Hello,

We hire out underwater vehicles for repair and survey work on subsea structures, and we need a new work-class ROV. It carries two seven-function arms and works from a top-hat cage, which hangs above it, stores its tether and carries it through the surface. We will build 12 systems a year.

It works at 2,000 m, and must roam at least 110 m from the cage and move under control in every direction. Each arm lifts 122 kg at full reach, at least 1.4 m from its base, and holds the 19 mm tool handles of ISO 13628-8. The vehicle carries 250 kg of tools on its deck. The cage's latch is rated at 6.7 t. A vehicle that has lost all power must still come home.

Latched together, vehicle and cage must fit a hangar space 3.1 m long, 1.8 m wide and 4.3 m high, and weigh no more than 4.5 t in air.

Some things are fixed. Our lifting head needs two lugs with 110 mm holes, 242 mm apart inside. The ship sends down 3,000 V three-phase and optical fibres. The tether is one we already stock: 24.5 mm thick, 190 mm least bend radius, 20 kN working load.

Two technicians look after each system at sea with hand tools, so worn parts must come off singly and spares must be few.

This is a premium product: a lost day at sea costs us more than a better part. Still, our own shop makes it. We are welders and machinists, we will not pay for press or moulding tools at this volume, and our machines cannot hold the longest plates, so their edges are dressed by hand.

Regards,
Head of vehicle operations

# The design

**Bringing it home**

The hardest load is not on the seabed but at the surface. The latch must hold 6.7 t, or 66 kN. The vehicle's centre of mass will lie aft of the lift eye, so I count on the aft hooks alone. Three latches with two hooks each leave four aft hooks, at 16.5 kN each.

Each hook grips under a round boss on the vehicle's roof, and the load bears 12 mm outboard of the hook's pivot. The load therefore pulls the hook shut with 16,500 N × 0.012 m = 200 Nm. A 4 mm lip also lies in a groove under the boss, so the boss must be hauled up before a hook can open. The hook's throat is 50 mm deep and 20 mm thick. With the load 36 mm from its middle it sees 71 MPa of bending and 17 MPa of pull: 88 MPa in all, against 205 at which 316 yields.

Where does the tether come aboard? Through the middle of the boss, any heading would do for docking, but the eye would be gone and the tether would pull ahead of the centre of mass. I keep a solid eye on the axis and bring the tether in 180 mm behind it. The price is heading: four horns on the cage's deck turn the eye into line only from within 38°.

The tether must always drop at that one place, while it leaves the drum anywhere across its width. A travelling guide would deliver it up to 172 mm off line. Two bends of 190 mm radius to bring it back take 318 mm of height and wear the tether. So the whole winch slides instead, ±172 mm on two 60 mm rods of 17-4PH. Under normal pull the bushes carry some 15 kN in all. At a friction of 0.2 that is 3 kN, against 4 kN from the screw drive. At full pull friction wins, and the carriage stands still. The controls must then stop the drum, or the tether piles up; that interlock has to be worked out before release.

Six layers of 14 turns at a mean radius of 287 mm hold 151 m, of which seven dead turns take 10 m. I rate it at 130 m. The drum motor gives 52 Nm, and a 120:1 gearbox inside the core makes about 5.9 kNm of that after losses, 5.4 kNm running. Hanging the 2,450 kg vehicle in air from the full drum's sixth layer takes 24 kN × 0.348 m = 8.4 kNm. That is beyond the drive, and 24 kN is over the tether's working load, so the latch carries the vehicle in air. On the first layer the full 5.9 kNm would pull 26 kN, so a relief valve in the cage's valve box holds the motor to 135 bar: 5.9 × 135 / 183 = 4.35 kNm, or 19 kN. The motor's own pressure control, which swings it to full stroke, is set below that, to 120 bar.

**Thrust, foam and 200 bar of sea**

The arms need oil at 207 bar anyway, so one 93 kW pump feeds the thrusters too. Four horizontal thrusters could stand two ahead and two across, for twice one thruster's pull each way. Turned 30° off the centreline, all four push together: 3.5 times ahead and still 2 times sideways. Two splayed vertical thrusters and one at the bow lift the vehicle and hold roll and pitch. Each 45 cc motor takes 54 L/min at 1,200 rpm and gives 148 Nm before losses, for a propeller rated at 130 Nm. Four at full speed use 216 of the pump's 240 L/min, so not everything can run flat out together.

The vehicle's frame is welded 6061. A steel plate two-thirds as thick would weigh 2.7 times as much in the sea, and all of that would need foam. The cage hangs from the ship and needs none, so its frame is 316, with S355 lifting lugs. Six roof floats hold about 0.62 m³ of syntactic foam at 385 kg/m³. They lift only 0.4 t, so 26 more blocks fill the frame, cut away where the jets pass.

Most boxes are filled with oil and compensated, which spares them thick walls. Power supply, multiplexer and control board stay dry in a 220 mm tube. At 20 MPa its 180 mm seal bore sees 2 × 20 × 110² / (110² − 90²) = 121 MPa, before the local effect of the cap screws. Closed frame sections have flooding holes.

**Arms that lift at full reach**

The grip lies 1.59 m from the azimuth axis and 1.45 m from the shoulder. With 122 kg and the arm's own weight, the joints need this when level:

- shoulder: 2.1 kNm, of 3.15 rated
- elbow: 0.83 kNm, of 1.3
- pitch: 0.47 kNm, of 0.75
- yaw: 0.31 kNm, of 0.45

The shoulder's cylinder is worst off with the upper arm fully raised, where its lever is only 34 mm. It then gives 1.65 kNm at full pressure, against a load of 1.24. Azimuth has 1.5 kNm, and meets gravity only when the vehicle heels: 0.8 kNm at 20°. Roll has 85 Nm, so a full load must hang within 71 mm of its axis. The jaw piston's 7.1 kN becomes 4.4 kN at the grip, and the two Vs shut to 18 mm, so a 19 mm handle is squeezed before the piston bottoms.

I choose vane actuators for elbow, pitch and yaw because they need no gears. Dowels carry the torque at their flanges, and screws only clamp. The two arms are the same, so one set of spares serves both sides.

**Cutting, welding and looking after it**

At 12 systems a year nearly everything is cut from plate and tube and drilled, then welded or screwed together. The longest steel plates have their edges dressed by hand before they are welded. Arm plates and housings are milled, and pins and bushes turned. The propellers, 84 a year, are worth investment casting. Their patterns are printed, which costs more apiece than moulded wax but needs no mould. Runners and panels are polypropylene, and fenders are HDPE rod, bent hot where they turn a corner. Motors, valves, actuators, gearbox, slip ring, cameras and connectors are bought.

Power and fibres run from the umbilical through junction box, slip ring and tether to the vehicle's termination box. Hoses to the sliding winch hang in bights. Four lines to each arm's turret lie in a flat loop inboard that feeds the 240° of azimuth, and every camera lead has its own slack.

The cage's base is welded first, then fitted with latches and rollers. The winch goes on, and the dome closes over it. On the vehicle, frame and lift boss come first, then deck units and thrusters, arms, roof floats, and last the panels and fenders. The docking pad is in three segments, which come off with the tether in place. The fenders part where the panels do, so each panel comes off alone.

**Against the brief**

- Space: met. 2.77 m of 3.1 long, 1.59 m of 1.8 wide over the cage's bumper, 3.84 m of 4.3 high when latched.
- Mass: met by estimate, 3.95 t of 4.5.
- Roaming: met, 130 m against 110.
- Arms: reach met, 1.59 m against 1.4; seven functions and the handle met. The lift is met on torque at every loaded joint, but the structure needs a proof load. It holds only for a vehicle that holds on, or has landed and is pressed down by its thrusters: 122 kg out ahead tips it with 3.1 kNm, and it rights itself with about 3.
- Payload: the deck is laid out for 250 kg, to be tested. In mid-water the load must bring its own foam.
- Latch: to be proof-loaded. The hooks are sized for 6.7 t, but the weld under the lift boss's cone has almost no margin: an estimated 88 MPa of an allowable 90. It needs deeper gussets, sized to carry the proof load too; the cone may have to rise, and the cage's latch ribs, close above it when docked, may have to make room.
- Depth: to be tested under pressure, once the stress round the pod's cap screws has been worked out.
- Movement: every direction is covered. The side vertical thrusters blow down on guards and fenders and may lose half their thrust, so the climb is weak. What is left has to be worked out, and the guards and fenders cut back if it is too little.
- Dead vehicle: missed at worst. Within 38° of the cage's heading it docks; further off it must be lifted by its eye. A thruster and a camera on the cage must let it turn to the vehicle's heading; the thrust has to be worked out.
- Lugs and supply: met, with 110 mm holes, 242 mm between the lugs, and 3,000 V three-phase and fibres through to the vehicle.
- Tether: the guides below the drum keep its 190 mm radius, but it is missed inside the drum, where the tether's fixed end bends on about 150 mm. That end needs a larger core, to be worked out, which may use up some of the 20 m to spare. The tether must not lift the vehicle in air. The relief valve's 19 kN is close to the 20 allowed and rests on estimated losses, so it must be set by a measured pull on the first layer. The ship's hoist must also be locked below the surface until the boss is sensed above shut hooks: shut hooks alone may be empty. That lock is missed so far: the sensor's range and place have to be worked out with the height of the boss's cone, and its signal with the ship's hoist. A key must free the lock when a sling through the eye holds the vehicle, or when the tether has parted and the cage comes up alone.
- Upkeep by two people: to be tried.
- Tooling: met, as the propellers' patterns are printed. Cost: not costed.

One hazard remains. Panned beyond 65°, the upper cameras must look at least 25° down to clear the bow thrusters. The controls must enforce this, and that limit is still to be set.

The model that follows doesn't have these yet:

- holding up its release: boss weld, hoist lock, cage thruster and camera, drum core, interlocks for winch and upper cameras

design.py (build123d, millimetres) builds the pieces and their assembly, and ends with product, the parts list, where each made piece names the folder of its shop programs. Its other words: bodies: what moves as one, the first standing still; joins: how the copies of a body hold; joints: a tree, each at 0 in the pose drawn; stops: copies that meet at the end of a range; loops: pins that close a linkage; couples: gears, screws, belts and cables; springs: their two ends; cables: drawn only; order: each copy with the way it comes from, and how far; show: about six seconds of the product at work; stands: false if it is held, hung or bolted down; mounted: what a wall, door or bench holds; carries: the load of its use; yearly: how many are made in a year; spec: the ratings, loads, sizes and flows of such a product; drives: what moves each axis; tools: tool points with their payload; balances: it walks, flies, swims or balances; unit: two parts of one bought reducer or screw. Part 1 of 6:

FILE: design.py
"""Work-class ROV with two seven-function arms, under its top-hat tether management system (the cage)."""

import re
from contextlib import contextmanager
from math import acos, atan2, copysign, cos, degrees, dist, hypot, pi, radians, sin, tan

from build123d import *

# x is forward, y to port, z up; the origin lies on the floor under the lift eye.

UP, DOWN, FORE, AFT, PORT, STBD = (0, 0, 1), (0, 0, -1), (1, 0, 0), (-1, 0, 0), (0, 1, 0), (0, -1, 0)
SIDES = (-1, 1)  # starboard, port
HERE = Location()
BASE, TOP = (Align.CENTER, Align.CENTER, Align.MIN), (Align.CENTER, Align.CENTER, Align.MAX)
CUT = Mode.SUBTRACT
PITCH = {3: 0.5, 6: 1, 8: 1.25, 10: 1.5, 12: 1.75, 16: 2}  # ISO 261 coarse threads
CLEAR = {3: 3.4, 6: 6.6, 8: 9, 10: 11, 12: 13.5, 16: 17.5}  # ISO 273 clearance holes
SUNK = 2.24  # ISO 10642 head, in diameters
PRESS, BUSH_PRESS, PLAY, WELD_GAP = 0.04, 0.08, 0.06, 0.16  # interference in a reamed and in a milled hole; clearance of a running fit, and of a tube in the plate that it is welded to


# ---------------------------------------------------------------- hole patterns
# A spot is a place on a face, with its z pointing out of the material.

def spot(x, y, z, way=UP):
    return Location(Plane((x, y, z), z_dir=way))


def grid(dx, dy, z=0, way=UP, x=0, y=0):
    return [spot(x + i * dx / 2, y + k * dy / 2, z, way) for i in SIDES for k in SIDES]


def ring(d, count, z=0, way=UP, start=0):
    return [Rot(0, 0, start + 360 * k / count) * spot(d / 2, 0, z, way) for k in range(count)]


def ends(x, y=0):
    return [spot(s * x, y, 0, DOWN) for s in SIDES]


def lift(spots, height):
    return [s * Pos(0, 0, height) for s in spots]


def on(places, spots):
    return [p * s for p in (places if isinstance(places, list) else [places]) for s in spots]


def polar(r, angle):
    return r * cos(radians(angle)), r * sin(radians(angle))


def both_sides(inner, thickness):
    """Places of a pair of upright plates whose inner faces lie at -inner and +inner."""
    return [Pos(0, -inner, 0), Pos(0, inner + thickness, 0)]


# ---------------------------------------------------------------- sizes: vehicle frame
PLATE = 20
HALF, STERN, CORNER, BAND_END = 600, -1290, 240, 625  # plan of the hull, outside the bands
CORNER_X, CORNER_Y = STERN + CORNER, HALF - CORNER
DECK_Z, MID_Z, ROOF_Z, STERN_ROOF_Z, DECK_T = 270, 1070, 1595, 1525, 15  # undersides
DECK_TOP, MID_TOP, ROOF_TOP, STERN_ROOF_TOP = DECK_Z + DECK_T, MID_Z + DECK_T, ROOF_Z + PLATE, STERN_ROOF_Z + PLATE
RUNNER_Y, RUNNER_T, RUNNER_X, STRIP_H = 555, 25, (-1465, 990), 80  # a runner has two leaves
SILL_T, SILL_Z, SKID_SCREWS = 12, 140, [spot(-1190 + 340 * k, 0, 215, PORT) for k in range(7)]
SILL_Y = RUNNER_Y - SILL_T
RUNNER_SLOTS, RUNNER_SLOT, RUNNER_SLOT_Z = (-1095, -628, 77, 530), (370, 80), 95
BEAM, BEAM_WALL, BEAM_X, LIFT_BEAM_H = 80, 8, (-1300, -700), 160
FLOOD_D, FLOOD_AT = 9, 30  # holes that let closed sections fill and drain
STRINGER_Y, NOSE_D, NOSE_WALL, NOSE_X, NOSE_Z = (160, 345), 80, 5, 865, 220
BANDS = {"Lower band": (DECK_Z, 150), "Upper band": (MID_TOP - 100, 100)}  # bottom and height
POST, POST_WALL, POST_X = 60, 5, (390, -160, -1015)
LIFT_POST_Y, REAR_POST_X, STERN_POST_X = 110, -430, -960  # posts under the roof
LIFT_POST_L, LIFT_POST_WALL, LIFT_HEAD_T = 180, 10, 30  # as welded, they take the latch's rated load 190 behind them, and a swing of 0.5 g
STRUT, STRUT_WALL, STRUT_Y, STRUT_FOOT, STRUT_HEAD = (90, 50), 5, 567, (698, 975), (880, ROOF_Z)
SHELF_Z = 580
FENDER_D, FENDER_Z, FENDER_RECESS, FENDER_SEAT = 130, (360, 1025), 42, 42
RECESS_LIP = (FENDER_RECESS - SUNK * 12) / 2 / tan(radians(59))  # of the drill's cone round a screw's head
FENDER_X, FENDER_ANGLES, FENDER_STERN_Y = [510 - 325 * k for k in range(5)], (7, 48, 85), 100
FENDER_SIDE = [spot(x, -HALF, 0, STBD) for x in FENDER_X]
FENDER_STERN = [Pos(CORNER_X, s * CORNER_Y, 0) * Rot(0, 0, s * (90 + a)) * spot(CORNER, 0, 0, FORE) for s in SIDES for a in FENDER_ANGLES]
FENDER_STERN += [spot(STERN, s * FENDER_STERN_Y, 0, AFT) for s in SIDES]
FENDER_SPOTS = FENDER_SIDE + [spot(x, HALF, 0, PORT) for x in FENDER_X] + FENDER_STERN

# panels and guards
PANEL_X, PANEL_Z = (-1030, 420), (DECK_Z + 20, MID_TOP)
VENT, VENT_Z, VENT_PITCH = (195, 44), 502, 96
VENT_COLUMNS = {-905: 5, -653: 5, 8: 3, 260: 3}
WINDOW_AT, WINDOW = (-377, 590), (305, 175)
CORNER_GUARD_TOP, CORNER_GUARD_WING, CORNER_SLOT_H, CORNER_SLOT_Z = 1460, 90, 40, [1120 + 98 * k for k in range(4)]
GUARD_Y, GUARD_SLOT_H, WASHER = 630, 48, (30, 10.5, 2.5)  # ISO 7093
GUARD_SLOTS = [(-135, 1482, 340), (-347, 1377, 200), (-27, 1377, 200), (-389, 1281, 145), (11, 1281, 170)]
GUARD_PEGS, STAND_OFF_D, STAND_OFF_THREAD = [(20, 1430), (REAR_POST_X, 1430)], 36, (10, 24)

# floats, roof rail and lift bullet
FLOAT_HALF, FLOAT_TOP, BOW, NOTCH, BRIDGE_HALF = 620, 1885, 975, (-365, 55), 190
KNEE_X, TAIL_X, CHEEK_T, CHEEK_Z, ARCH_X, TAIL_BEVEL = -625, -1235, 90, 1465, (-1060, -430), 50
KNEE_R, GROOVE_R, GROOVE_DEPTH = 600, 80, 8  # the blend into the roof's slope, and the trough down its middle
RAIL_D, RAIL_WALL, RAIL_Y, RAIL_BEND = 100, 5, 683, 100
RAIL = [(-1300, STERN_ROOF_TOP + RAIL_D / 2), (KNEE_X, 1850), (825, 1850), (1050, 1978)]
RAIL_SLOPES = [degrees(atan2(b[1] - a[1], b[0] - a[0])) for a, b in zip(RAIL, RAIL[1:])]
ROOF_SLOPE = RAIL_SLOPES[0]
RAIL_FEET = [spot(RAIL[0][0], s * 200, STERN_ROOF_TOP, DOWN) for s in SIDES]
INSERT_D, INSERT_L, INSERT_THREAD = 40, 60, (16, 34)  # bonded inserts
BOW_INSERTS = [spot(x, s * y, ROOF_TOP, DOWN) for x, y in ((180, 170), (820, 400)) for s in SIDES]
WAIST_INSERTS = [spot(-530, s * 280, STERN_ROOF_TOP, DOWN) for s in SIDES]
WEDGE_INSERTS = [spot(-950, s * 280, STERN_ROOF_TOP, DOWN) for s in SIDES]
RACK_INSERTS = [spot(BOW, y, 1800, FORE) for y in (-440, -220, 220, 440)]
BOSS_Z, BOSS_R, BOSS_TOP_R, BOSS_TOP, BOSS_RIM, BOSS_SKIN, NECK_R, NECK_T, BOSS_RIBS = 1975, 312, 247, 2055, 20, 6, 205, 10, 6
BOSS_GROOVE, BOSS_CONE_R = (278, 302, 5), BOSS_R - 1  # the lips of the latch hooks lie in this groove under the rim
GUSSET_H, GUSSET_KNEE, GUSSET_TOE, BOSS_FLOOD_D = 50, 234, (290, 3), 40  # under the cone, over the four aft hooks; the flooding holes leave room for their welds
EYE_R, EYE_T, EYE_H, EYE_HOLE, EYE_HOLE_Z, EYE_GAP = 115, 80, 230, 120, 100, 2
LIFT_D, LIFT_WALL, LIFT_FOOT, FOAM_GAP = 200, 15, (290, 300, 40), (10, 4)  # the gap round the post, and round its foot
LIFT_SPOTS = grid(230, 130, 0, DOWN) + grid(230, 240, 0, DOWN)
TETHER_X, TETHER_D, TETHER_BEND, TETHER_WAY = -180, 24.5, 190, 32  # it comes aboard behind the eye, over the centre of mass
STOPPER, RESTRICTOR, STOPPER_CAP, STOPPER_SPOTS = (64, 15), (54, 32, 260), (104, 30), ring(84, 4, 0, UP, 45)
STOPPER_AT = Pos(TETHER_X, 0, BOSS_Z + BOSS_RIM)

# lamps
LAMP_Y, LAMP_PIVOT, LAMP_TILT = (-440, 0, 440), (1150, 1812), 17
LAMP_W, LAMP_H, LAMP_BACK, LAMP_FRONT, LAMP_DROP = 275, 207, -50, 112, 10
LAMP_MOUTH, LAMP_WELL, LAMP_GLASS, GLASS_T, GLASS_PLAY, BEZEL_T = (205, 137), 85, (232, 164), 10, 0.1, 12
LAMP_SEAL, LAMP_SEAL_GROOVE = (218, 150, 15, 4), (5.4, 3)  # the O-ring's path with its corner, and its cord; the window is faced to size, so the squeeze is 0.9 within 0.2
FIN_PITCH, FIN_GROOVE, FIN_COUNT = 22, 10, 8
RACK_T, RACK_Z, LAMP_LOCK_R, STAY_Y, SHIM_T = 12, (1755, 1865), 52, 180, 1
STAY_FOOT, STAY_FEET = (110, 90, PLATE), [Pos(1040, s * (STAY_Y + PLATE / 2), ROOF_TOP) for s in SIDES]  # the rail's stays stand on the roof plate
STAY_SPOTS = grid(70, 60, 0, DOWN)
LAMP_FACE = Pos(LAMP_FRONT, 0, -LAMP_DROP) * Location(Plane.YZ)  # the housing's own frame: z along the beam, from its rim
LAMP_DEPTH = LAMP_FRONT - LAMP_BACK
BEZEL_SPOTS = [spot(i * 127, k * 93, 0) for i in (-1, 0, 1) for k in (-1, 0, 1) if i or k]
LED_BOARD, LED_SPOTS, LED_INLET, PAD_T = (186, 118, 1.6), grid(172, 104), (22, -46), 0.5
LAMP_RECESS, BLADDER, BLADDER_X = (220, 170, 53), (84, 150, 36), -62  # in the lamp's back
LAMP_PLUGS = [spot(s * 60, LAMP_H / 2, -22, PORT) for s in SIDES]  # to fill and to vent
LAMP_SOCKET, LAMP_BLADDER = (spot(x, -50, LAMP_RECESS[2] - LAMP_DEPTH, DOWN) for x in (0, -50))
LAMP_PIVOTS = [spot(0, s * LAMP_W / 2, 0, (0, s, 0)) for s in SIDES]
LAMP_LOCKS = on(Rot(0, -LAMP_TILT, 0) * Pos(LAMP_LOCK_R * 0.6, 0, LAMP_LOCK_R * 0.8), LAMP_PIVOTS)
LAMP_AT = [Pos(LAMP_PIVOT[0], y, LAMP_PIVOT[1]) * Rot(0, LAMP_TILT, 0) for y in LAMP_Y]

# thrusters: z along the jet from the duct's motor end, the saddle toward -y
DUCT_R, DUCT_T, DUCT_L, SPIDER_T, GRILLE_T, SPOKES = 205, 12, 150, 12, 8, 8
SHROUD_T, SHROUD_L = 6, 165  # on the bow vertical thruster
SADDLE_W, SADDLE_BASE, SADDLE_TOP = 340, 225, 140
SADDLE_SPOTS = [spot(s * x, -y, 0, DOWN) for s in SIDES for x, y in ((150, 176), (112, 205))]
MOTOR_SPOTS, MOTOR_FLANGE, MOTOR_PILOT = ring(124, 4, 0, DOWN), (150, 15), 80
GRILLE_SPOTS = ring(2 * DUCT_R - DUCT_T, 4, DUCT_L, UP, 45)
PROP_R, PROP_PITCH, PROP_BLADES, HUB_D, HUB_Z, PROP_SHAFT, PROP_KEY = 190, 380, 4, 80, (30, 110), 25, (8, 3.3)
PROP_WASHER, LOCK_WASHER = (30, 22, 10, 3), (16.6, 10.7, 2)
PROP_SECTIONS = [(30, 62, 26), (110, 130, 14), (196, 180, 6)]  # radius, chord, thickness along the shaft
THRUSTER_L, THRUSTER_Z, TOE_ANGLE, SPLAY_ANGLE, BOW_ANGLE = 240, MID_TOP + SADDLE_BASE, 30, 22, 20
THRUSTER_PORTS = [spot(x, y, -THRUSTER_L, DOWN) for x, y in ((0, -28), (0, 28), (30, 0))]  # two for work, and the case drain
ROOF_HALF, BAY_X, BAY_HALF = 240, 290, 215


def thruster_place(origin, jet, base):
    return Location(Plane(origin, x_dir=Vector(jet).cross(Vector(base)), z_dir=jet))


THRUSTERS = {
    **{f"{side} {end} thruster": thruster_place((x, s * y, THRUSTER_Z), (way * cos(radians(TOE_ANGLE)), -s * sin(radians(TOE_ANGLE)), 0), DOWN)
       for end, x, y, way in (("bow", 650, 372, 1), ("stern", -1020, 340, -1)) for s, side in zip(SIDES, ("starboard", "port"))},
    **{f"{side} vertical thruster": thruster_place((sum(NOTCH) / 2, s * (ROOF_HALF - 2), ROOF_TOP), Vector(0, -s * sin(radians(SPLAY_ANGLE)), cos(radians(SPLAY_ANGLE))),
                                                   (0, -s * cos(radians(SPLAY_ANGLE)), -sin(radians(SPLAY_ANGLE)))) * Pos(0, SADDLE_BASE, 0)
       for s, side in zip(SIDES, ("starboard", "port"))},
    "bow vertical thruster": thruster_place((BAY_X, 0, MID_Z + 4), (-sin(radians(BOW_ANGLE)), 0, -cos(radians(BOW_ANGLE))),
                                            (-cos(radians(BOW_ANGLE)), 0, sin(radians(BOW_ANGLE)))) * Pos(0, SADDLE_BASE, -PLATE),
}

# pan-and-tilt units: z = 0 is the mounting face, and the unit hangs below it
PAN_D, PAN_H, PAN_FLANGE, PAN_SPOTS, TILT_DROP, TILT_R, YOKE_DROP, BAR_T = 72, 90, 126, grid(96, 44, 0, DOWN), 44, 32, 40, 6
PAN_PORT = spot(-PAN_FLANGE / 2, 0, -4.5, AFT)
CAMERA_D, CAMERA_X, CAMERA_PITCH = 105, (-25, 205), 144
YOKE_SPOTS = [spot(x, s * 64, -YOKE_DROP, DOWN) for x in (-14, 14) for s in SIDES]
CAMERA_SPOTS = [spot(x, 0, -YOKE_DROP - BAR_T) for x in (55, 95)]
UPPER_PAN, UPPER_TILT = Pos(905, 0, ROOF_Z), 25
LOWER_PAN, LOWER_TILT, PAN_STAND = Pos(335, 0, 580) * Rot(180, 0, 0), -35, (90, 5, 12)

# pod: z along the tube, from its middle
POD_D, POD_BORE, POD_L, CAP_T, CAP_PLUG, POD_SEAL, POD_GROOVES = 220, 180, 600, 30, 32, (173.5, 4), (10, 22)
POD_WALL = 22
POD_CLAMP, POD_CLAMP_X = (300, 130, 40), (-200, 200)
POD_AT = Pos(-610, 395, DECK_TOP + POD_CLAMP[1]) * Location(Plane.YZ)
POD_CLAMP_SPOTS = [spot(s * 130, 0, 0) for s in SIDES]
CAP_SPOTS, POD_SOCKETS, POD_VALVE = ring(200, 6, 0, UP, 30), ring(100, 4, CAP_T, UP, 45), spot(0, -45, CAP_T)
CAP_SCREW, CAP_JACKS = (8, 60), ring(200, 2, CAP_T)  # the screws are threaded to the head, and still hold by 12 when the inner seal has left its bore; two of them, moved to these threads, jack the cap out
CHASSIS, CHASSIS_T, CHASSIS_Y, CHASSIS_SPOTS = (150, 460), 3, -8, [spot(s * 60, 14, -CAP_PLUG, DOWN) for s in SIDES]
CHASSIS_FLANGE, CHASSIS_RELIEF, POD_RING, POD_RING_BAR = 18, 12, (POD_D - 2 * POD_WALL - 0.6, 158, 10), (2, 26)  # the ring slides into the tube, and carries the chassis's far end
POD_RING_SPOTS = [spot(s * 50, 14, -CAP_PLUG - CHASSIS[1]) for s in SIDES]
BOARD, BOARD_HOLES, BOARD_Z, SPACER_H = (110, 160, 1.6), (98, 148), -190, 10
INLETS, OUTLET_X, OUTLET_Y = {"24V": (-30, 72), "RS-485": (36, 72), "LEAK": (10, 73)}, [16 * (k - 2) for k in range(5)], -72  # of the board's terminals
PROBE, PROBE_AT, EARTH_AT, LUG = (24, 12, 6), spot(0, -74, -CAP_PLUG, DOWN), spot(0, 70, -CAP_PLUG, DOWN), (12, 6.4, 1)
BOND_AT = [spot(0, -80, CAP_T), spot(-205, 300, DECK_TOP)]  # the strap from the fore cap to the deck
MODULES = {"Power supply": (-200, (110, 50, 200)), "Multiplexer": (-410, (110, 40, 150))}

# bought units on the vehicle's decks: places, size, feet, screw and ports
HUNG, ROUND, FOAM = Rot(0, 180, 0), Rot(0, 0, 180), 385


def pair(x, y, z, turn=HERE):
    """To starboard and to port, each with its own +y outboard."""
    return [Pos(x, -y, z) * ROUND * turn, Pos(x, y, z) * turn]


def handed(name, places, size, feet):
    """A pair of floats that are cut to shape, and so differ from side to side."""
    return {f"{side} {name}": ([place], size, spots, 12, []) for side, place, spots in zip(("Starboard", "Port"), places, feet)}


UNITS = {
    "Power unit": ([Pos(-710, 0, DECK_TOP)], (1040, 400, 430), grid(470, 400, 0, DOWN, x=-165), 12,
                   [spot(-60, 0, 430), spot(503, 45, 340), spot(435, -120, 230, STBD), spot(290, -120, 230, STBD), spot(222, 0, 45, FORE)]),  # cable, case drain, suction, pressure, motor's oil
    "Transformer": ([Pos(-760, -400, DECK_TOP)], (450, 220, 300), grid(380, 160, 0, DOWN), 12, [spot(x, 0, 300) for x in (50, -130, 150)]),
    "Filter": ([Pos(-455, -470, DECK_TOP)], (120, 120, 260), ends(35), 12, [spot(0, 60, 70, PORT), spot(0, 0, 260)]),
    "Oil tank": ([Pos(-275, -450, DECK_TOP)], (170, 170, 370), ends(55), 12,  # suction, return, both compensators, case drain
                 [spot(0, 85, 230, PORT), spot(0, 85, 340, PORT), spot(-35, 35, 370), spot(-35, -35, 370), spot(50, 0, 370)]),
    "Doppler log": ([Pos(-1140, -390, DECK_TOP)], (200, 200, 240), ring(170, 4, 0, DOWN, 45), 12, [spot(0, 0, 240)]),
    "Gyro": ([Pos(-1170, 350, DECK_TOP)], (160, 160, 260), ring(120, 4, 0, DOWN, 45), 12, [spot(0, 0, 260)]),
    "Sonar": ([Pos(575, 0, DECK_TOP)], (110, 150, 60), ends(30), 12, [spot(-20, 75, 30, PORT)]),
    "Anode": ([Pos(x, 0, z) * Rot(0, 0, 90) for x, z in ((-145, DECK_TOP), (-1225, MID_TOP))], (200, 70, 35), ends(60), 12, []),
    "Arm valve pack": ([Pos(385, s * 385, SHELF_Z + PLATE) for s in SIDES], (320, 260, 190), grid(180, 120, 0, DOWN, x=-30), 12,
                       [*[spot(-30 - 36 * k, 0, 0, DOWN) for k in range(4)], *[spot(-160, y, 155, AFT) for y in (-60, 0, 60)], spot(120, 0, 0, DOWN)]),
    "Termination box": ([Pos(-710, 0, MID_TOP)], (360, 220, 310), grid(280, 160, 0, DOWN), 12, [spot(180, 0, 245, FORE), *[spot(x, y, 0, DOWN) for x, y in ((-60, 0), (0, 0), (60, 0), (30, -28))]]),
    "Thruster valve pack": ([Pos(-240, 0, MID_TOP)], (276, 280, 200), grid(220, 200, 0, DOWN), 12,
                            [*[spot(-120 + 34 * k, s * 110, 200) for s in SIDES for k in range(8)],
                             *[spot(x, y, 0, DOWN) for x, y in ((-66, 10), (-10, -25), (65, -45), (65, 0), (65, 45))], spot(-100, 140, 45, PORT), spot(118, 0, 200)]),
    "Compensator": ([Pos(-200, -400, MID_TOP), Pos(-200, 400, MID_TOP) * ROUND], (200, 340, 205), ends(112), 12, [spot(20, -205, 105, FORE), spot(-20, -205, 105, AFT), *[spot(s * 40, 145, 15, DOWN) for s in SIDES]]),  # the aft one underneath is plugged
    "Box compensator": ([Pos(-310, 203, DECK_TOP)], (150, 150, 370), ends(35), 12, [spot(-30, s * 25, 370) for s in SIDES]),  # the boxes' 40 L of oil shrink by 2.7 L from a hot deck to 2,000 m
    "Motor compensator": ([Pos(-42, 0, DECK_TOP) * Rot(0, 0, 90)], (120, 120, 440), ends(35, 24), 12, [spot(0, 60, 55, PORT)]),  # the motor's 30 L shrink by 2 L, and swell by 0.7 L at work
    "Accumulator": ([Pos(-660, 510, MID_TOP)], (560, 130, 140), ends(70, -78), 12, [spot(280, 0, 75, FORE)]),
}
# Blocks of syntactic foam fill the room that the machinery leaves. With the roof floats they make the vehicle about neutral and level in the sea, its centre of buoyancy
# 120 above its centre of mass: it rights itself with 3 kNm, and the three vertical thrusters hold pitch and roll against thrust and the arms.
# The blocks under the deck end at the sills' lower edge. A payload brings foam of its own
FLOATS = {
    **handed("column float", pair(174, 284, MID_TOP), (220, 448, 525), 2 * [ends(55, -140)]),
    **handed("brow float", pair(528, 330, ROOF_Z, HUNG), (484, 550, 190), [[spot(s * x, -140, 0, DOWN) for x in (50, 190)] for s in SIDES]),
    **handed("box float", pair(-612, 237, MID_TOP), (264, 250, 420), 2 * [ends(90, 143)]),
    "Lid float": ([Pos(-695, 0, STERN_ROOF_Z) * HUNG], (440, 216, 100), ends(204), 12, []),
    "Deck float": (pair(-587, 324, MID_Z, HUNG), (790, 508, 300), ends(170, 90), 12, []),
    "Transom float": ([Pos(-1124, 0, MID_Z) * HUNG * Rot(0, 0, 90)], (1030, 276, 215), ends(130, 0), 12, []),
    "Upper side float": (pair(115, 393, MID_Z, HUNG), (486, 368, 255), ends(190, 127), 12, []),
    "Horn float": (pair(485, 365, MID_Z, HUNG), (250, 300, 255), ends(50, 60), 12, []),
    "Lower side float": (pair(36, 382, DECK_TOP), (328, 392, 438), ends(105, 138), 12, []),
    "Toe float": (pair(380, 350, DECK_TOP), (350, 328, 100), ends(135, -50), 12, []),
    "Keel float": ([place for y in (262, 454) for place in pair(390, y, DECK_Z, HUNG)], (695, 160, 130), ends(195), 12, []),
    "Stem float": ([Pos(572, 0, DECK_Z) * HUNG * Rot(0, 0, 90)], (312, 130, 130), ends(115), 12, []),
    "Bilge float": (pair(-348, 354, DECK_Z, HUNG), (604, 370, 130), ends(200, -150), 12, []),
    "Centre float": ([Pos(-410, 0, DECK_Z) * HUNG * Rot(0, 0, 90)], (330, 490, 130), ends(110, 0), 12, []),
}
TRANSOM_CORNER, DECK_FLOAT_BEVEL, SIDE_FLOAT_CANT = 120, 50, 72  # inside the band's bend; past the pump's motor; outside the lower camera's sweep
# The units with feet so thick are screwed to threads in their deck; the others are screwed from behind it.
FEET = {"Compensator": 22, "Accumulator": 22, "Starboard box float": 22, "Port box float": 22,
        "Starboard brow float": 42, "Port brow float": 42, "Lid float": 42, "Keel float": 42, "Stem float": 42, "Bilge float": 42, "Centre float": 42}
JET_R, JET_L, JET_SPREAD, BROW_STEP_X, CAMERA_SWEEP = DUCT_R + 8, 900, 3, 530, 320  # the floats keep out of the jets, which spread by so many degrees, and of the upper cameras' way
BIG_PORTS = {"Power unit": {2: 76, 3: 38}, "Oil tank": {0: 76, 1: 50}, "Filter": {0: 38, 1: 38}, "Thruster valve pack": {16: 38, 17: 50}}  # as thick as their hoses
JET_WAY, JET_TONGUE = (100, 505, STRINGER_Y[0]), 50  # the lower deck is open under the bow vertical thruster, but for a tongue that carries the camera
DECK_OPENINGS = [(-1000, 0, 160, 160), (-820, 0, 140, 300), (-290, 0, 180, 300), (-540, 0, 160, 300), (-610, 400, 320, 250), (-930, 400, 160, 250), (-305, 420, 150, 180),
                 (-360, -290, 260, 110), (-760, -400, 300, 240), *[(380, s * y, 200, 140) for s in SIDES for y in (262, 450)], *[(60, s * 360, 200, 230) for s in SIDES]]
MID_OPENINGS = [(-710, 0, 200, 100), (-240, 0, 180, 160), (150, 0, 170, 120),
                *[(x, s * y, *size) for s in SIDES for x, y, *size in ((-612, 235, 220, 200), (-250, 235, 300, 130), (330, 370, 120, 200), (10, 350, 160, 240), (-590, 490, 100, 90), (-880, 400, 170, 260))]]

# ---------------------------------------------------------------- sizes: arms
# x reaches out from the azimuth axis, y lies along the shoulder pin, z = 0 on the plinth.
ARM_X, ARM_Y, TOE_IN, PLINTH_T = 812, 482, 15, 45
ARMS = {side: Pos(ARM_X, s * ARM_Y, DECK_TOP + PLINTH_T) * Rot(0, 0, -s * TOE_IN) for s, side in zip(SIDES, ("starboard", "port"))}
ARM_SEATS = [Pos(ARM_X, s * ARM_Y, DECK_TOP + PLINTH_T) for s in SIDES]
PEDESTAL_D, PEDESTAL_H, PEDESTAL_SPOTS, TURRET_SPOTS = 170, 240, ring(110, 6, 0, DOWN), ring(100, 6, 0, UP, 30)
DOWEL, PULL_THREAD, TURRET_DOWELS = 10, (6, 10), ring(100, 3)  # ISO 8733 dowels and diamond pins carry the torque at every flange, and are drawn by their thread; screws clamp it
DOWEL_PRESS = 0.02
DIAMOND_LAND, DIAMOND_PLAY = 2.5, 0.06  # a diamond pin's head bears on two lands, the way the torque pushes, and takes up 0.12 in the distance of the holes
DIAMOND_HRC = 33  # 17-4 PH at H1150
DOWEL_SEAT = DOWEL - DOWEL_PRESS  # reamed so in the plate, which grips the dowel; in the flange it slides
MANIFOLD, MANIFOLD_X, TURRET_T, AZIMUTH_PORT = (56, 150, 160), -122, 25, spot(-PEDESTAL_D / 2, 0, 30, AFT)
MANIFOLD_SPOTS = [spot(MANIFOLD_X, s * 50, 0) for s in SIDES]
SHOULDER, ELBOW, FOREARM_L, WRIST_L = (145, 265), (262, 783), 260, 120  # the elbow from the shoulder
ARM_HALF, SIDE_T, LINK_T, RIB_DEPTH, ROOT_R, KNUCKLE_R, WEB_T = 67, 25, 15, 10, 45, 50, 6
THRUST_T, SHOULDER_PIN, BUSH_D, SHOULDER_BOSS = 4, 35, 42, (100, 66, 74)
BUSH_CLOSES = 0.04  # the bore is turned so much wider, as pressing closes it
SHOULDER_SHIM, BOSS_PEG = (60, SHOULDER_PIN + 0.4, 2), (8, 16, 40)  # shims, made to suit, fill what the welded turret and arm leave; a peg keeps each boss, and so the pin, from turning
TURRET_HALF = ARM_HALF + SIDE_T + THRUST_T + SHOULDER_SHIM[2]
ARM_TOP, ARM_BROW, ARM_KINK, ARM_CHIN = (125, 750), (170, 660), (170, 360), (42, -16)
ARM_POCKETS = [[(-22, 62), (46, 62), (58, 126), (-7, 126)], [(-5, 134), (59, 136), (81, 236), (17, 230)], [(19, 238), (83, 244), (105, 346), (42, 338)],
               [(67, 137), (83, 137), (117, 238), (89, 236)], [(91, 244), (119, 246), (155, 349), (113, 346)], [(44, 347), (138, 357), (138, 379), (71, 464)],
               [(75, 475), (146, 386), (160, 386), (160, 485), (97, 574)], [(100, 586), (160, 499), (160, 655), (127, 712)]]
CYLINDER_HEAD, CYLINDER_FOOT, CYLINDER_PIN = (95, 400), polar(82, -74), 25  # from the shoulder
CYLINDER_OD, CYLINDER_BORE, ROD_D, STROKE, EAR_Y, EAR_T, WEB_SLOT = 65, 55, 25, 142, 16, 15, (86, 240, 15)
CYLINDER_L = dist(CYLINDER_HEAD, CYLINDER_FOOT)
SHAFT_FLANGE, SHAFT_PCD, DOWEL_PCD, TANG_THREAD = (72, 16), 48, 54, 18
VANES = {"Elbow": (KNUCKLE_R, ARM_HALF - SHIM_T, (84, 102, 95)), "Pitch": (48, 51, (76, 98, 70)), "Yaw": (45, 38, (70, 72, 60))}  # barrel radius, half length, tang
FORE_HALF, FORE_T, FORE_WEB_T, FORE_WEB_GAP, FORE_DEPTH, FORE_TOP, YOKE_T, YOKE_W = 51, 15, 8, 0.5, 100, 30, 12, 116
ELBOW_TANG, ELBOW_DOWELS = ([spot(x, -FORE_HALF, z, STBD) for x, z in row] for row in (((-26, -82), (0, -66), (26, -82)), ((-32, -56), (32, -56))))
PITCH_TANG, PITCH_DOWELS = ([spot(VANES["Yaw"][1], s * y, -54, FORE) for s in SIDES] for y in (20, 39))
YAW_TANG, YAW_DOWELS = ([spot(s * x, s * y, -VANES["Yaw"][2][2], DOWN) for s in SIDES] for x, y in ((17, 0), (0, 24)))
SERVO_BLOCK, SERVO_Z, FORE_RECESS = (70, 80), -152, 5
SERVO_SPOTS = [spot(0, -FORE_HALF, SERVO_Z + s * 22, STBD) for s in SIDES]
HAND_L, HAND_W, HAND_TAPER, HAND_BROW, HAND_FLOOR, ROLL_D, ROLL_L, ROLL_FLANGE, ROLL_NOSE = 115, 132, 14, 20, 15, 60, 88, (62, 116, 8), 3
ROLL_SPOTS = grid(40, 96, 0, DOWN)
PALM, PALM_T, PALM_HOLE, PALM_SPOTS, PALM_DOWEL, PALM_DOWELS = (62, 96, 46), 8, 25, grid(16, 39, 0, DOWN), 8, ends(19)
FINGER_T, FINGER_LAP, FINGER_PIVOT, FINGER_R, FINGER_L, JAW_PIN, JAW_CRANK, JAW_STROKE = 46, 15.5, (32, -30), 16, 76, 12, 9, 30
JAW_NOTCH, JAW_V, JAW_FLANK, JAW_HOOK = 18, 25, 36, 70  # shut, the two Vs are 1 under the 19 mm handle of ISO 13628-8; the hooked tips pass each other
FINGER_PIN, FINGER_PIN_L, JAW_PIN_L, FINGER_BORE, FINGER_BUSH_L, PALM_GAP, JAW_PISTON = 10, 60, 45, 14, 20, FINGER_T + 0.4, 28
FINGER_HRC = 44  # the jaw pin bears on the slots with 1,160 MPa. The fingers are 17-4 PH at H900

# ---------------------------------------------------------------- sizes: cage
CAGE_Z, CAGE_T, CAGE_R, CAGE_SLOT = 3066, DECK_T, 710, (-75, 0, 490, 340)  # the slot passes the lift eye and the tether
CAGE_TOP = CAGE_Z + CAGE_T
BUMPER_R, BUMPER_D, BUMPER_Z, BUMPER_HOLES, BUMPER_PARTS, RIM_H = 733, 124, 3008, 20, 4, 110
RIM_R = BUMPER_R - BUMPER_D / 2
BUMPER_SPOTS = [Rot(0, 0, 360 * k / BUMPER_HOLES) * spot(RIM_R, 0, 0, FORE) for k in range(BUMPER_HOLES)]
COLLAR_R, COLLAR_T, DOCK_R, DOCK_T, DOCK_Z = 374, 10, 436, 10, 2860
COLLAR_Z, DOCK_SPOTS = DOCK_Z + DOCK_T, ring(810, 6, 0, DOWN, 30)
PAD_FLANGE, PAD_H, PAD_PLAY, PAD_SEAT, PAD_NOTCH, PAD_WELL = 35, 98, 3, 18, 24, 32  # the docking pad's bore centres the boss
FLARE_R, FLARE_ANGLES, FLARE_BLEND = 178, (80, 40), 32  # it leads the boss in, and is the tether's bellmouth
PAD_Z, PAD_BORE, PAD_R = DOCK_Z - PAD_FLANGE, BOSS_R + PAD_PLAY, COLLAR_R - COLLAR_T - 1
LEGS, LEG_R, LEG_D, LEG_WALL, LEG_BEND, LEG_ANGLE, LEG_KNEE, FOOT_D = 6, 645, 114, 6, 500, 56, 3884, 130
LEG_AT = [Rot(0, 0, 360 * k / LEGS) for k in range(LEGS)]
LEG_END = (LEG_R - LEG_BEND * (1 - cos(radians(LEG_ANGLE))), LEG_KNEE + LEG_BEND * sin(radians(LEG_ANGLE)))
FOOT_SPOTS, LEG_DRAIN = [spot(LEG_R - 22, s * 31, 0, DOWN) for s in SIDES], spot(LEG_R - 6, 0, 0, DOWN)
HOOP_Z, HOOP, HOOP_WALL = 3889, (40, 90), 4
CROWN_R, CROWN_Z, CROWN_TOP, CROWN_PLATE, SLEEVE_D, SLEEVE_WALL, LEG_PAD = 352, 4262, 4420, 25, 116, 8, (156, 136, 8)
CLEVIS_Y, CLEVIS_T, CLEVIS_R, CLEVIS_PIN, CLEVIS_PIN_Z = 121, 75, 155, 110, 4619
DOG_R, DOG_T, DOG_SWING, DOG_ANGLES, DOG_WINDOW = 295, 20, 12, (0, 120, 240), (28, 3052)  # latch
DOG_LIP, DOG_THROAT, DOG_BACK, DOG_TOE = (-15, -5, 4), 23, 73, 34
RIB_NOSE, RIB_KNEE, RIB_COPE = (235, 45), 320, 25  # a latch's rib: radius and depth of its inner end, where it is as deep as the rim, and its notch at the leg's drain
EYE_GUIDE_X, EYE_GUIDE_Y, EYE_GUIDE_Z = 50, (EYE_T / 2 + 4, 160, 240), (3178, 3205)  # throat, mouth and heel; both ends of the throat
DOG_Z, DOG_GAP = CAGE_TOP + VANES["Yaw"][2][2], 8  # hauled home, the boss clears the hooks' lips by more than the weldments stray
DOG_AT = [Rot(0, 0, a) * Pos(DOG_R, 0, DOG_Z) for a in DOG_ANGLES]
DOCKED = PAD_Z - FLOAT_TOP  # tether taken in until the roof meets the docking pad
DRUM_Z, DRUM_R, DRUM_HALF, DRUM_T, CORE_R, CORE_T = 3780, 390, 185, 35, 213, 12
STUB_SPOTS, STUB_FLANGE, STUB_PILOT, STUB_BORE, STUB_KEY = ring(130, 6), (170, 14), 80, 45, (14, 3.8)
BEARING, BEARING_OUT, SPIGOT = (65, 120, 31), 5, (100, 6)  # 22213; it stands out of its seat and centres the cap, whose bore centres the motor or slip ring
# The port bearing runs in oil between two DIN 3760 seals, as does the motor's coupling to starboard; a small compensator on each cap holds that oil just over the sea's pressure
INNER_SEAL, INNER_SEAL_AT, OUTER_SEAL, OUTER_SEAL_AT, CAP_SEAL, CAP_SEAL_GROOVE = (75, BEARING[1], 12), 5, (BEARING[0], SPIGOT[0], 10), 12, (130, 3), (4, 2.3)
MOTOR_SEAL, MOTOR_SEAL_GROOVE = (SPIGOT[0], 2), (2.7, 1.5)  # the O-ring round the drum motor's spigot, which closes the starboard cap
OIL_PORTS, BEARING_COMPENSATOR = [spot(s * 25, 75, 9, PORT) for s in SIDES], (40, 45, 14)  # in the cap's top edge; the can, and the neck under it
STAND_Y, STAND_T, CAP_BLOCK, TRAVERSE = 235, 50, (300, 150, 30), 172
# To starboard the drum runs on a planetary winch gear inside its core: the hub is screwed to the drum's flange, the spindle to the stand
GEAR_RATIO, GEAR_D, GEAR_L, GEAR_FLANGE, GEAR_PLAY, GEAR_INPUT, SUN = 120, 220, 190, (284, 14), 0.1, 40, (50, 20)
SPINDLE_FLANGE, SPINDLE_L, SPINDLE_PCD, SPINDLE_THREAD, SPINDLE_WELL = (200, 28), 120, 172, (16, 24), (26, 18)
SPINDLE_SPOTS = [Rot(0, 0, side + 22.5 * k) * spot(SPINDLE_PCD / 2, 0, 0) for side in (0, 180) for k in range(-2, 3)]
BEARING_CAP_SPOTS = grid(240, 100)
GUIDE_AT, GUIDE_D, GUIDE_BUSH, GUIDE_LIP = [(x, 3260) for x in (-20, 190)], 60, 68, 5
GUIDE_FLANGE, GUIDE_SPOTS = 100, ring(83, 2)
GUIDE_HRC = 33  # without the relief valve, the drum's 26 kN would bend the aft rod with 470 MPa. The rods are 17-4 PH at H1150
GUIDE_SOCKET = 8  # each end of a rod lies so deep in its bracket, which carries it; the screw only clamps
TIE_AT, TIE_D = [(85, 3260), (232, 3320)], 30
LEAD_AT, LEAD_D, LEAD_PITCH, LEAD_JOURNAL, LEAD_BUSH, NUT_D, NUT_SPOTS = (10, 3335), 30, 6, 20, 25, 46, ring(62, 4, 0, UP, 45)
LEAD_LIP, LEAD_PLAY = 3, 2  # of the bushes; the screw's end play between them is more than the lengths of screw and rods stray, and a twelfth of the tether's lay
NUT_FLANGE, GAITER_D, GAITER_ROOT, GAITER_WALL, GAITER_CUFF, GAITER_RIBS, CLIP = 80, 98, 62, 3, 25, 10, (9, 0.7)
BRACKET_Y = STAND_Y + STAND_T + GUIDE_LIP + TRAVERSE
BRACKET_SPOTS, SERVO_MOTOR_SPOTS = [spot(x, -PLATE / 2, CAGE_TOP, DOWN) for x in (-45, 215)], ring(76, 4, 0, UP, 45)
ROLLER_X, ROLLER_Z, ROLLER_D, ROLLER_Y, ROLLER_CHEEK_T, ROLLER_PIN, ROLLER_SPOTS = 55, 3330, 100, 45, 15, 20, ring(66, 4, 0, UP, 45)  # pinch rollers
ROLLER_SHAFT, ROLLER_SEAT, IDLE_HALF = 25, 36, 30  # the drive roller's shaft; the bores of its motor's spigot and of its outer bush; half the idle roller's width
# A spring presses the idle roller's fork on the tether with 2.9 kN (117 N/mm), and follows it through 4 of wear. z points aft from the roller's axis
NIP_AT, NIP_TRAVEL, FORK_PINS, FORK_H, FORK_THROAT, FORK_BACK, FORK_SEAT = spot(TETHER_X - ROLLER_X, 0, ROLLER_Z, AFT), (-4, 6), (0, 72), 72, 54, 96, 5
NIP_SPRING, NIP_WIRE, NIP_COILS, NIP_FREE, NIP_CUP, NIP_SCREW = (60, 100), 10, 6, 125, (12, 10, 4), (16, 60)  # the cup's plate, spigot and socket
NIP_SEAT = FORK_BACK - FORK_SEAT
NIP_BRIDGE = NIP_SEAT + NIP_SPRING[1] + NIP_CUP[0] - NIP_CUP[2] + NIP_SCREW[1]  # its back, on which the screw's head lands
FAIRLEAD, FAIRLEAD_Z, DRUM_ROOM = (176, 82), ROLLER_Z - ROLLER_D / 2 - 3, 12  # the trumpet under the rollers, its top, and the room round the drum's flanges
BEND_CENTRE, BEND_R = (TETHER_X - TETHER_BEND, ROLLER_Z), TETHER_BEND - TETHER_D / 2 - 0.25  # of the faces on which the tether runs
CHUTE_T, CHUTE_HEEL = 88, (-310, ROLLER_Z + ROLLER_D / 2 + 4)
CHUTE_SPOTS = [spot(CHUTE_HEEL[0] + x, 0, CHUTE_HEEL[1] + z, PORT) for x, z in ((18, 18), (70, 18), (18, 80))]
TETHER_CLAMP, CLAMP_GROOVE, CLAMP_R, HAND_HOLE = (100, 70, 32), (25, TETHER_D - 1), 150, (0, -143, 120, 90)  # inside the drum
CLAMP_SPOTS = [spot(0, CLAMP_R + s * 24, 0) for s in SIDES]
GEAR_HOLES = ring(2 * CLAMP_SPOTS[0].position.Y, 16, 0, UP, 90)
GEAR_SPOTS = GEAR_HOLES[1:]  # the hub's top hole stays free: it passes the key for the clamp's inner screw
DRUM_BOX, DRUM_BOX_GLAND, GLAND_D = (76, 76, 200), spot(38, -5, -165, (*polar(1, -20), 0)), 36  # on the port flange, opposite the clamp; it passes the hand hole
DRUM_BOX_PORT, DRUM_BOX_WELL, DRUM_BOX_SPOTS = spot(0, -16, -120, STBD), 44, on(Pos(0, -CLAMP_R, 0), CLAMP_SPOTS)
ROLLER_MOTOR, TRAVERSE_MOTOR = (52, 110), (62, 140)
ROLLER_PORTS = [spot(x, 0, ROLLER_MOTOR[1] + 22) for x in (6, -6)]
GRATING, GRATING_X, GRATING_BARS = (110, 440, 45), 480, 8
GRATING_SPOTS = [spot(0, s * 145, 0, DOWN) for s in SIDES]

CAGE_UNITS = {
    "Cage valve box": ([Pos(-65, -572, CAGE_TOP)], (340, 140, 415), grid(220, 70, 0, DOWN), 12,  # ports in pairs: drum motor, umbilical, pump and pinch roller; then compensator and latches
                       [spot(110, 27, 415), spot(60, -18, 415), *[spot(-147, y, 415) for y in (0, 50)], *[spot(170, 42, z, FORE) for z in (330, 260)],
                        *[spot(x, 70, ROLLER_Z - CAGE_TOP, PORT) for x in (-85, -45)], *[spot(-135, 70, z, PORT) for z in (330, 40)]]),
    "Cage power unit": ([Pos(368, -365, CAGE_TOP)], (180, 180, 420), ring(110, 4, 0, DOWN, 45), 12,
                        [spot(52, -42, 420), Rot(0, 0, -135) * spot(90, 0, 330, FORE), spot(90, 0, 60, FORE), Rot(0, 0, -135) * spot(90, 0, 260, FORE)]),
    "Junction box": ([Pos(375, 345, CAGE_TOP)], (200, 170, 410), grid(120, 100, 0, DOWN), 12, [spot(55, -10, 410), spot(60, 50, 410), spot(-50, 65, 410), spot(100, -50, 60, FORE), spot(-100, 60, 90, AFT)]),
    "Cage compensator": ([Pos(-375, 330, CAGE_TOP)], (170, 170, 420), ring(110, 4, 0, DOWN, 45), 12, [spot(0, 0, 420), Rot(0, 0, 45) * spot(85, 0, 90, FORE)]),
    "Cage anode": ([Pos(-540, -250, CAGE_TOP) * Rot(0, 0, 115)], (200, 70, 35), ends(60), 12, []),
}
CROWN_UNIT = {"Umbilical termination": ([Pos(0, 0, CROWN_TOP - CROWN_PLATE) * Rot(180, 0, 0)], (620, 620, 70), ring(480, 4, 0, DOWN), 12,
                                        [spot(-150, 225, 70), spot(-95, 255, 70), spot(215, -160, 70)])}
ALL_UNITS = {**UNITS, **FLOATS, **CAGE_UNITS, **CROWN_UNIT}
NIPPLE = (26, 22)


# ---------------------------------------------------------------- features

def outline(*corners, mode=Mode.ADD):
    """A polygon in the open sketch; a corner's third number is its radius."""
    face = Face(Wire.make_polygon([c[:2] for c in corners]))
    for c in corners:
        if len(c) > 2:
            face = face.fillet_2d(c[2], [face.vertices().sort_by_distance((*c[:2], 0))[0]])
    add(face, mode=mode)


def disc(x, y, d, mode=Mode.ADD):
    with Locations((x, y)):
        Circle(d / 2, mode=mode)


def slot(x, y, length, width, angle=0):
    with Locations((x, y)):
        SlotOverall(length, width, rotation=angle, mode=CUT)


def opening(x, y, length, width, radius):
    with Locations((x, y)):
        RectangleRounded(length, width, radius, mode=CUT)


def ease(sketch, radius, *near):
    """Rounds the corners of the open sketch that lie nearest to these points."""
    fillet([sketch.vertices().sort_by_distance((*p, 0))[0] for p in near], radius)


def block(xs, ys, zs, mode=Mode.ADD):
    with Locations([(xs[0], ys[0], zs[0])]):
        Box(xs[1] - xs[0], ys[1] - ys[0], zs[1] - zs[0], align=Align.MIN, mode=mode)


def boss(spots, d, height, mode=Mode.ADD):
    with Locations(*spots):
        Cylinder(d / 2, height, align=BASE, mode=mode)


def drill(spots, d, depth):
    with Locations(*spots):
        Cylinder(d / 2, depth, align=TOP, mode=CUT)


def drill_point(spots, d, depth):
    drill(spots, d, depth)
    with Locations(*lift(spots, -depth)):
        Cone(0, d / 2, d / 2 / tan(radians(59)), align=TOP, mode=CUT)


def tap(spots, m, depth):
    """A blind thread, with the tap drill's hole beyond it."""
    drill(spots, m, depth)
    drill(spots, round(m - PITCH[m], 1), depth + 2.5 * PITCH[m])


def countersink(spots, m, depth):
    d = SUNK * m
    drill(spots, CLEAR[m], depth)
    with Locations(*spots):
        Cone(CLEAR[m] / 2, d / 2, (d - CLEAR[m]) / 2, align=TOP, mode=CUT)


def recessed(spots, rise, thickness):
    """Holes through a round fender, for M12 countersunk screws whose heads lie rise above its back."""
    drill_point(lift(spots, thickness + 5), FENDER_RECESS, thickness + 5 - rise - RECESS_LIP)
    countersink(lift(spots, rise), 12, rise + 5)


def keyway(bore, key, zs, mode=CUT):
    """A DIN 6885 keyway toward +x; a key, if it is added."""
    ease_by = 0.04 if mode == Mode.ADD else 0
    block((0, bore / 2 + key[1] - 7 * ease_by), (-key[0] / 2 + ease_by, key[0] / 2 - ease_by), zs, mode)


def turned(*profile):
    """Revolves a closed profile of (radius, z) about the z axis."""
    return revolve(Plane.XZ * Face(Wire.make_polygon(profile)), Axis.Z)


def flood_holes(width, wall, *heights):
    drill([spot(-width / 2, 0, z, AFT) for z in heights], FLOOD_D, wall + 1)


def box_section(width, height, wall, length, closed=True):
    with BuildPart() as part:
        with BuildSketch():
            RectangleRounded(width, height, 2 * wall)
            RectangleRounded(width - 2 * wall, height - 2 * wall, wall, mode=CUT)
        extrude(amount=length)
        if closed:
            flood_holes(width, wall, FLOOD_AT, length - FLOOD_AT)
    return part.part


def mitre(z, angle, keep):
    """Saws the open part off through its axis at z; the cut rises toward +x by angle."""
    split(bisect_by=Plane((0, 0, z), z_dir=(-sin(radians(angle)), 0, cos(radians(angle)))), keep=keep)


def tube(d, wall, length, start=0, end=0):
    with BuildPart() as part:
        with BuildSketch(Plane.XY.offset(-d)):
            Circle(d / 2)
            if wall:
                Circle(d / 2 - wall, mode=CUT)
        extrude(amount=length + 2 * d)
        mitre(0, start, Keep.TOP)
        mitre(length, end, Keep.BOTTOM)
    return part.part


def flooded_tube(d, wall, length):
    with BuildPart() as part:
        add(tube(d, wall, length))
        flood_holes(d, wall, FLOOD_AT, length - FLOOD_AT)
    return part.part


def washer(d, bore, thickness):
    return tube(d, (d - bore) / 2, thickness)


def o_ring(bore, cord):
    with BuildPart() as part:
        Torus((bore + cord) / 2, cord / 2)
    return part.part


def tie_bar(d, length, m):
    with BuildPart() as part:
        Cylinder(d / 2, length, align=BASE)
        chamfer(part.edges().filter_by(GeomType.CIRCLE), 1)
        tap([spot(0, 0, 0, DOWN), spot(0, 0, length)], m, 2.5 * m)
    return part.part


def flanged_bush(bore, d, length, lip_d, lip, press=BUSH_PRESS):
    """The lip lies above z = 0, the pressed part below."""
    r = (d + press) / 2
    with BuildPart() as part:
        turned((bore / 2 + 0.5, lip), (lip_d / 2, lip), (lip_d / 2, 0), (r, 0), (r, 0.6 - length), (r - 0.6, -length), (bore / 2, -length), (bore / 2, lip - 0.5))
    return part.part


PIN_THREAD, END_PLAY = (10, 16), 0.3


def pin_ends(length):
    return [spot(0, 0, s * length / 2, (0, 0, s)) for s in SIDES]


def pin(d, length, thread=PIN_THREAD, fit=-PLAY):
    """Tapped at both ends for what keeps it in."""
    with BuildPart() as part:
        Cylinder((d + fit) / 2, length)
        chamfer(part.edges().filter_by(GeomType.CIRCLE), 1)
        tap(pin_ends(length), *thread)
    return part.part


def dowel(d, length, pull=None):
    with BuildPart() as part:
        Cylinder(d / 2, length, align=BASE)
        chamfer(part.edges().filter_by(GeomType.CIRCLE), 0.1 * d)
        if pull:
            tap([spot(0, 0, length)], *pull)
    return part.part


def diamond(d):
    """The corners of four flanks that leave two lands on a round of this size."""
    half = 0.4 * d
    apex = d / 2 * half / (half - DIAMOND_LAND / 2)
    return [(half, 0), (0, apex), (-half, 0), (0, -apex)]


def make_diamond_pin(d, length, shank, pull):
    """Its upper half is the shank; its lower half, the head, is relieved along x."""
    with BuildSketch() as head:
        Circle((d - DIAMOND_PLAY) / 2)
        outline(*diamond(d), mode=Mode.INTERSECT)
    with BuildPart() as part:
        add(dowel(shank, length, pull))
        with BuildSketch():
            Circle(d)
            add(head.sketch, mode=CUT)
        extrude(amount=length / 2, mode=CUT)
    return part.part


def hull(offset):
    """The corners of the hull's plan, from the starboard bow round the stern."""
    side, stern, r = HALF + offset, STERN - offset, CORNER + offset
    return [(BAND_END, -side), (stern, -side, r), (stern, side, r), (BAND_END, side)]


def unit_feet(z, thickness=DECK_T):
    """Holes for the screws of every unit that stands on, or hangs under, the deck whose underside lies at z."""
    for name, (places, _, feet, m, _) in ALL_UNITS.items():
        spots = lift(on([Pos(0, 0, -z) * p for p in places if z <= p.position.Z <= z + thickness], feet), thickness)
        if spots and name in FEET:
            drill(spots, m, thickness)
        elif spots:
            countersink(spots, m, thickness)


# ---------------------------------------------------------------- vehicle frame: one 6061 weldment, on plastic runners

def make_runner():
    tail, nose = RUNNER_X
    with BuildPart() as part:
        with BuildSketch(Plane.XZ):
            outline((-1320, 0, 90), (830, 0, 110), (nose + 35, DECK_Z, 30), (tail - 20, DECK_Z, 12))
            for x in RUNNER_SLOTS:
                slot(x, RUNNER_SLOT_Z, *RUNNER_SLOT)
        extrude(amount=RUNNER_T)
        drill(SKID_SCREWS, CLEAR[10], RUNNER_T)
    return part.part


def wear_strip(side):
    tail, nose = RUNNER_X
    with BuildPart() as part:
        with BuildSketch(Plane.XZ):
            outline((tail + 10, DECK_Z - STRIP_H, 15), (nose, DECK_Z - STRIP_H, 35), (nose, DECK_Z, 35), (tail, DECK_Z, 15))
        extrude(amount=-side * PLATE)
        countersink(skid_screws(side, PLATE), 10, PLATE)
    return part.part


def skid_screws(side, y):
    return [spot(s.position.X, side * y, s.position.Z, (0, side, 0)) for s in SKID_SCREWS]


def make_starboard_wear_strip():
    return wear_strip(-1)


def make_port_wear_strip():
    return wear_strip(1)


def make_sill():
    tail, nose = BEAM_X[0] - BEAM / 2 - 10, RUNNER_X[1]
    with BuildPart() as part:
        with BuildSketch(Plane.XZ):
            outline((tail, SILL_Z, 20), (nose - 75, SILL_Z, 20), (nose - 15, DECK_Z - 60, 20), (nose - 15, DECK_Z), (tail, DECK_Z))
        extrude(amount=SILL_T)
        drill(SKID_SCREWS, 10, SILL_T)
    return part.part


def make_cross_beam():
    return box_section(BEAM, BEAM, BEAM_WALL, 2 * SILL_Y)


def make_lift_beam():
    return box_section(LIFT_BEAM_H, BEAM, BEAM_WALL, 2 * SILL_Y)


def make_lift_head():
    """It caps both lift posts, and the bullet's screws pull on it."""
    with BuildPart() as part:
        with BuildSketch():
            RectangleRounded(LIFT_FOOT[0], LIFT_FOOT[1] + 16, 12)
            Circle(LIFT_D / 4, mode=CUT)
        extrude(amount=LIFT_HEAD_T)
        drill(LIFT_SPOTS, CLEAR[16], LIFT_HEAD_T)
    return part.part


def make_stringer():
    with BuildPart() as part:
        with BuildSketch(Plane.XZ):
            outline((BEAM / 2, 150), (NOSE_X - 15, 150, 30), (NOSE_X + 85, DECK_Z, 22), (BEAM / 2, DECK_Z))
            for x in (215, 445, 675):
                slot(x, (150 + DECK_Z) / 2, 195, 60)
        extrude(amount=PLATE)
    return part.part


def make_middle_nose_bar():
    return flooded_tube(NOSE_D, NOSE_WALL, 2 * STRINGER_Y[0])


def make_side_nose_bar():
    return flooded_tube(NOSE_D, NOSE_WALL, SILL_Y - STRINGER_Y[1] - PLATE)


def band(name, fender_z):
    low, height = BANDS[name]
    with BuildPart() as part:
        with BuildSketch():
            outline(*hull(0), *hull(-PLATE)[::-1])
        extrude(amount=height / 2, both=True)
        drill(lift(on(Pos(0, 0, fender_z - low - height / 2), FENDER_SPOTS), 1), 12, PLATE + 2)
    return part.part


def make_lower_band():
    return band("Lower band", FENDER_Z[0])


def make_upper_band():
    return band("Upper band", FENDER_Z[1])


def make_wedge():
    with BuildPart() as part:
        with BuildSketch(Plane.XZ):
            outline((BAND_END, DECK_Z), (950, DECK_Z), (950, 320), (BAND_END, sum(BANDS["Lower band"]) - 10))
        extrude(amount=PLATE)
    return part.part


def make_lower_deck():
    side, stern, r, tongue = HALF - PLATE, STERN + PLATE, CORNER - PLATE, STRINGER_Y[1]
    (aft, fore, half), tip = JET_WAY, LOWER_PAN.position.X - JET_TONGUE
    with BuildPart() as part:
        with BuildSketch():
            outline((stern, -side, r), (930, -side), (930, -tongue, 60), (640, -tongue, 40), (640, tongue, 40), (930, tongue, 60), (930, side), (stern, side, r))
            for hole in DECK_OPENINGS:
                opening(*hole, 40)
            outline((aft, -half, 30), (fore, -half, 30), (fore, -JET_TONGUE, 30), (tip, -JET_TONGUE, 45), (tip, JET_TONGUE, 45), (fore, JET_TONGUE, 30), (fore, half, 30), (aft, half, 30), mode=CUT)
            disc(*tuple(UNITS["Doppler log"][0][0].position)[:2], 125, CUT)
        extrude(amount=DECK_T)
        unit_feet(DECK_Z)
        drill(on([Pos(p.position.X, p.position.Y, 0) for p in ARM_SEATS], PEDESTAL_SPOTS), CLEAR[16], DECK_T)
        countersink([spot(POD_AT.position.X + x, POD_AT.position.Y + s.position.X, 0, DOWN) for x in POD_CLAMP_X for s in POD_CLAMP_SPOTS], 12, DECK_T)
        drill([Pos(0, 0, -DECK_Z) * BOND_AT[1]], 6, DECK_T)
    return part.part


def make_mid_deck():
    side, stern, r = HALF - PLATE, STERN + PLATE, CORNER - PLATE
    horn = [(BAND_END + 5, side), (BAND_END + 5, STRUT_Y), (790, STRUT_Y), (790, 530), (608, BAY_HALF), (BAY_X, BAY_HALF, 20)]
    with BuildPart() as part:
        with BuildSketch():
            outline((stern, -side, r), *[(c[0], -c[1], *c[2:]) for c in horn], *horn[::-1], (stern, side, r))
            for hole in MID_OPENINGS:
                opening(*hole, 40)
        extrude(amount=DECK_T)
        unit_feet(MID_Z)
    return part.part


def make_roof_plate():
    nose, (inner, outer) = STAY_FEET[1].position.X + STAY_FOOT[0] / 2, (STAY_FEET[1].position.Y + s * (STAY_FOOT[1] / 2 + 5) for s in SIDES)
    edge = [(NOTCH[0] + 10, ROOF_HALF), (650, ROOF_HALF, 120), (800, STRUT_Y + STRUT[1]), (940, STRUT_Y + STRUT[1], 20), (940, outer + 60, 40), (nose, outer, 10), (nose, inner, 10), (BOW - 8, inner, 20)]
    with BuildPart() as part:
        with BuildSketch():
            outline(*[(c[0], -c[1], *c[2:]) for c in edge], *edge[::-1])
            opening(520, 0, 540, 280, 60)
            opening(TETHER_X - 50, 0, 150, 240, 40)
            disc(0, 0, LIFT_D / 2, CUT)
            disc(UPPER_PAN.position.X, 0, PAN_D + 2, CUT)
        extrude(amount=PLATE)
        drill(LIFT_SPOTS + on(Pos(0, 0, -ROOF_TOP), BOW_INSERTS), CLEAR[16], PLATE)
        countersink(on([Pos(0, 0, -ROOF_TOP) * foot for foot in STAY_FEET], STAY_SPOTS), 12, PLATE)
        drill(on(Pos(0, 0, -ROOF_Z) * UPPER_PAN, PAN_SPOTS), 8, PLATE)
        unit_feet(ROOF_Z, PLATE)
    return part.part


def make_stern_roof_plate():
    with BuildPart() as part:
        with BuildSketch():
            outline((RAIL[0][0] - 25, -240, 20), (-1020, -330, 40), (NOTCH[0] - 10, -330, 30), (NOTCH[0] - 10, 330, 30), (-1020, 330, 40), (RAIL[0][0] - 25, 240, 20))
            opening(-695, 0, 360, 440, 80)
            opening(-1140, 0, 200, 340, 60)
        extrude(amount=PLATE)
        drill(lift(on(Pos(0, 0, -STERN_ROOF_Z), WAIST_INSERTS + WEDGE_INSERTS), PLATE), CLEAR[16], PLATE)
        drill(lift(on(Pos(0, 0, -STERN_ROOF_Z), RAIL_FEET), PLATE), CLEAR[10], PLATE)
        unit_feet(STERN_ROOF_Z, PLATE)
    return part.part


def make_side_post():
    return box_section(POST, POST, POST_WALL, MID_Z - DECK_TOP)


def make_lower_lift_post():
    return box_section(LIFT_POST_L, BEAM, LIFT_POST_WALL, MID_Z - DECK_TOP)


def make_upper_lift_post():
    return box_section(LIFT_POST_L, BEAM, LIFT_POST_WALL, ROOF_Z - LIFT_HEAD_T - MID_TOP)


def make_stern_post():
    return box_section(BEAM, BEAM, BEAM_WALL, STERN_ROOF_Z - MID_TOP)


STRUT_L, STRUT_LEAN = dist(STRUT_FOOT, STRUT_HEAD), degrees(atan2(STRUT_HEAD[0] - STRUT_FOOT[0], STRUT_HEAD[1] - STRUT_FOOT[1]))


def make_strut():
    with BuildPart() as part:
        add(Pos(0, 0, -STRUT[0]) * box_section(*STRUT, STRUT_WALL, STRUT_L + 2 * STRUT[0], closed=False))
        mitre(0, STRUT_LEAN, Keep.TOP)
        mitre(STRUT_L, STRUT_LEAN, Keep.BOTTOM)
        flood_holes(STRUT[0], STRUT_WALL, STRUT_L - 2 * FLOOD_AT)
    return part.part


def make_shelf():
    """Drawn about the middle of its valve pack."""
    (place, _), _, feet, m, _ = UNITS["Arm valve pack"]
    half = HALF - PLATE - POST + place.position.Y
    with BuildPart() as part:
        with BuildSketch():
            outline((-180, -half, 20), (85, -half), (85, half - 40, 20), (-180, half - 40, 20))
            slot(-84, 0, 152, 44)
        extrude(amount=PLATE)
        drill(feet, CLEAR[m], PLATE)
    return part.part


def make_stand_off():
    length = GUARD_Y - LIFT_POST_Y - BEAM / 2
    with BuildPart() as part:
        Cylinder(STAND_OFF_D / 2, length, align=BASE)
        tap([spot(0, 0, length)], *STAND_OFF_THREAD)
    return part.part
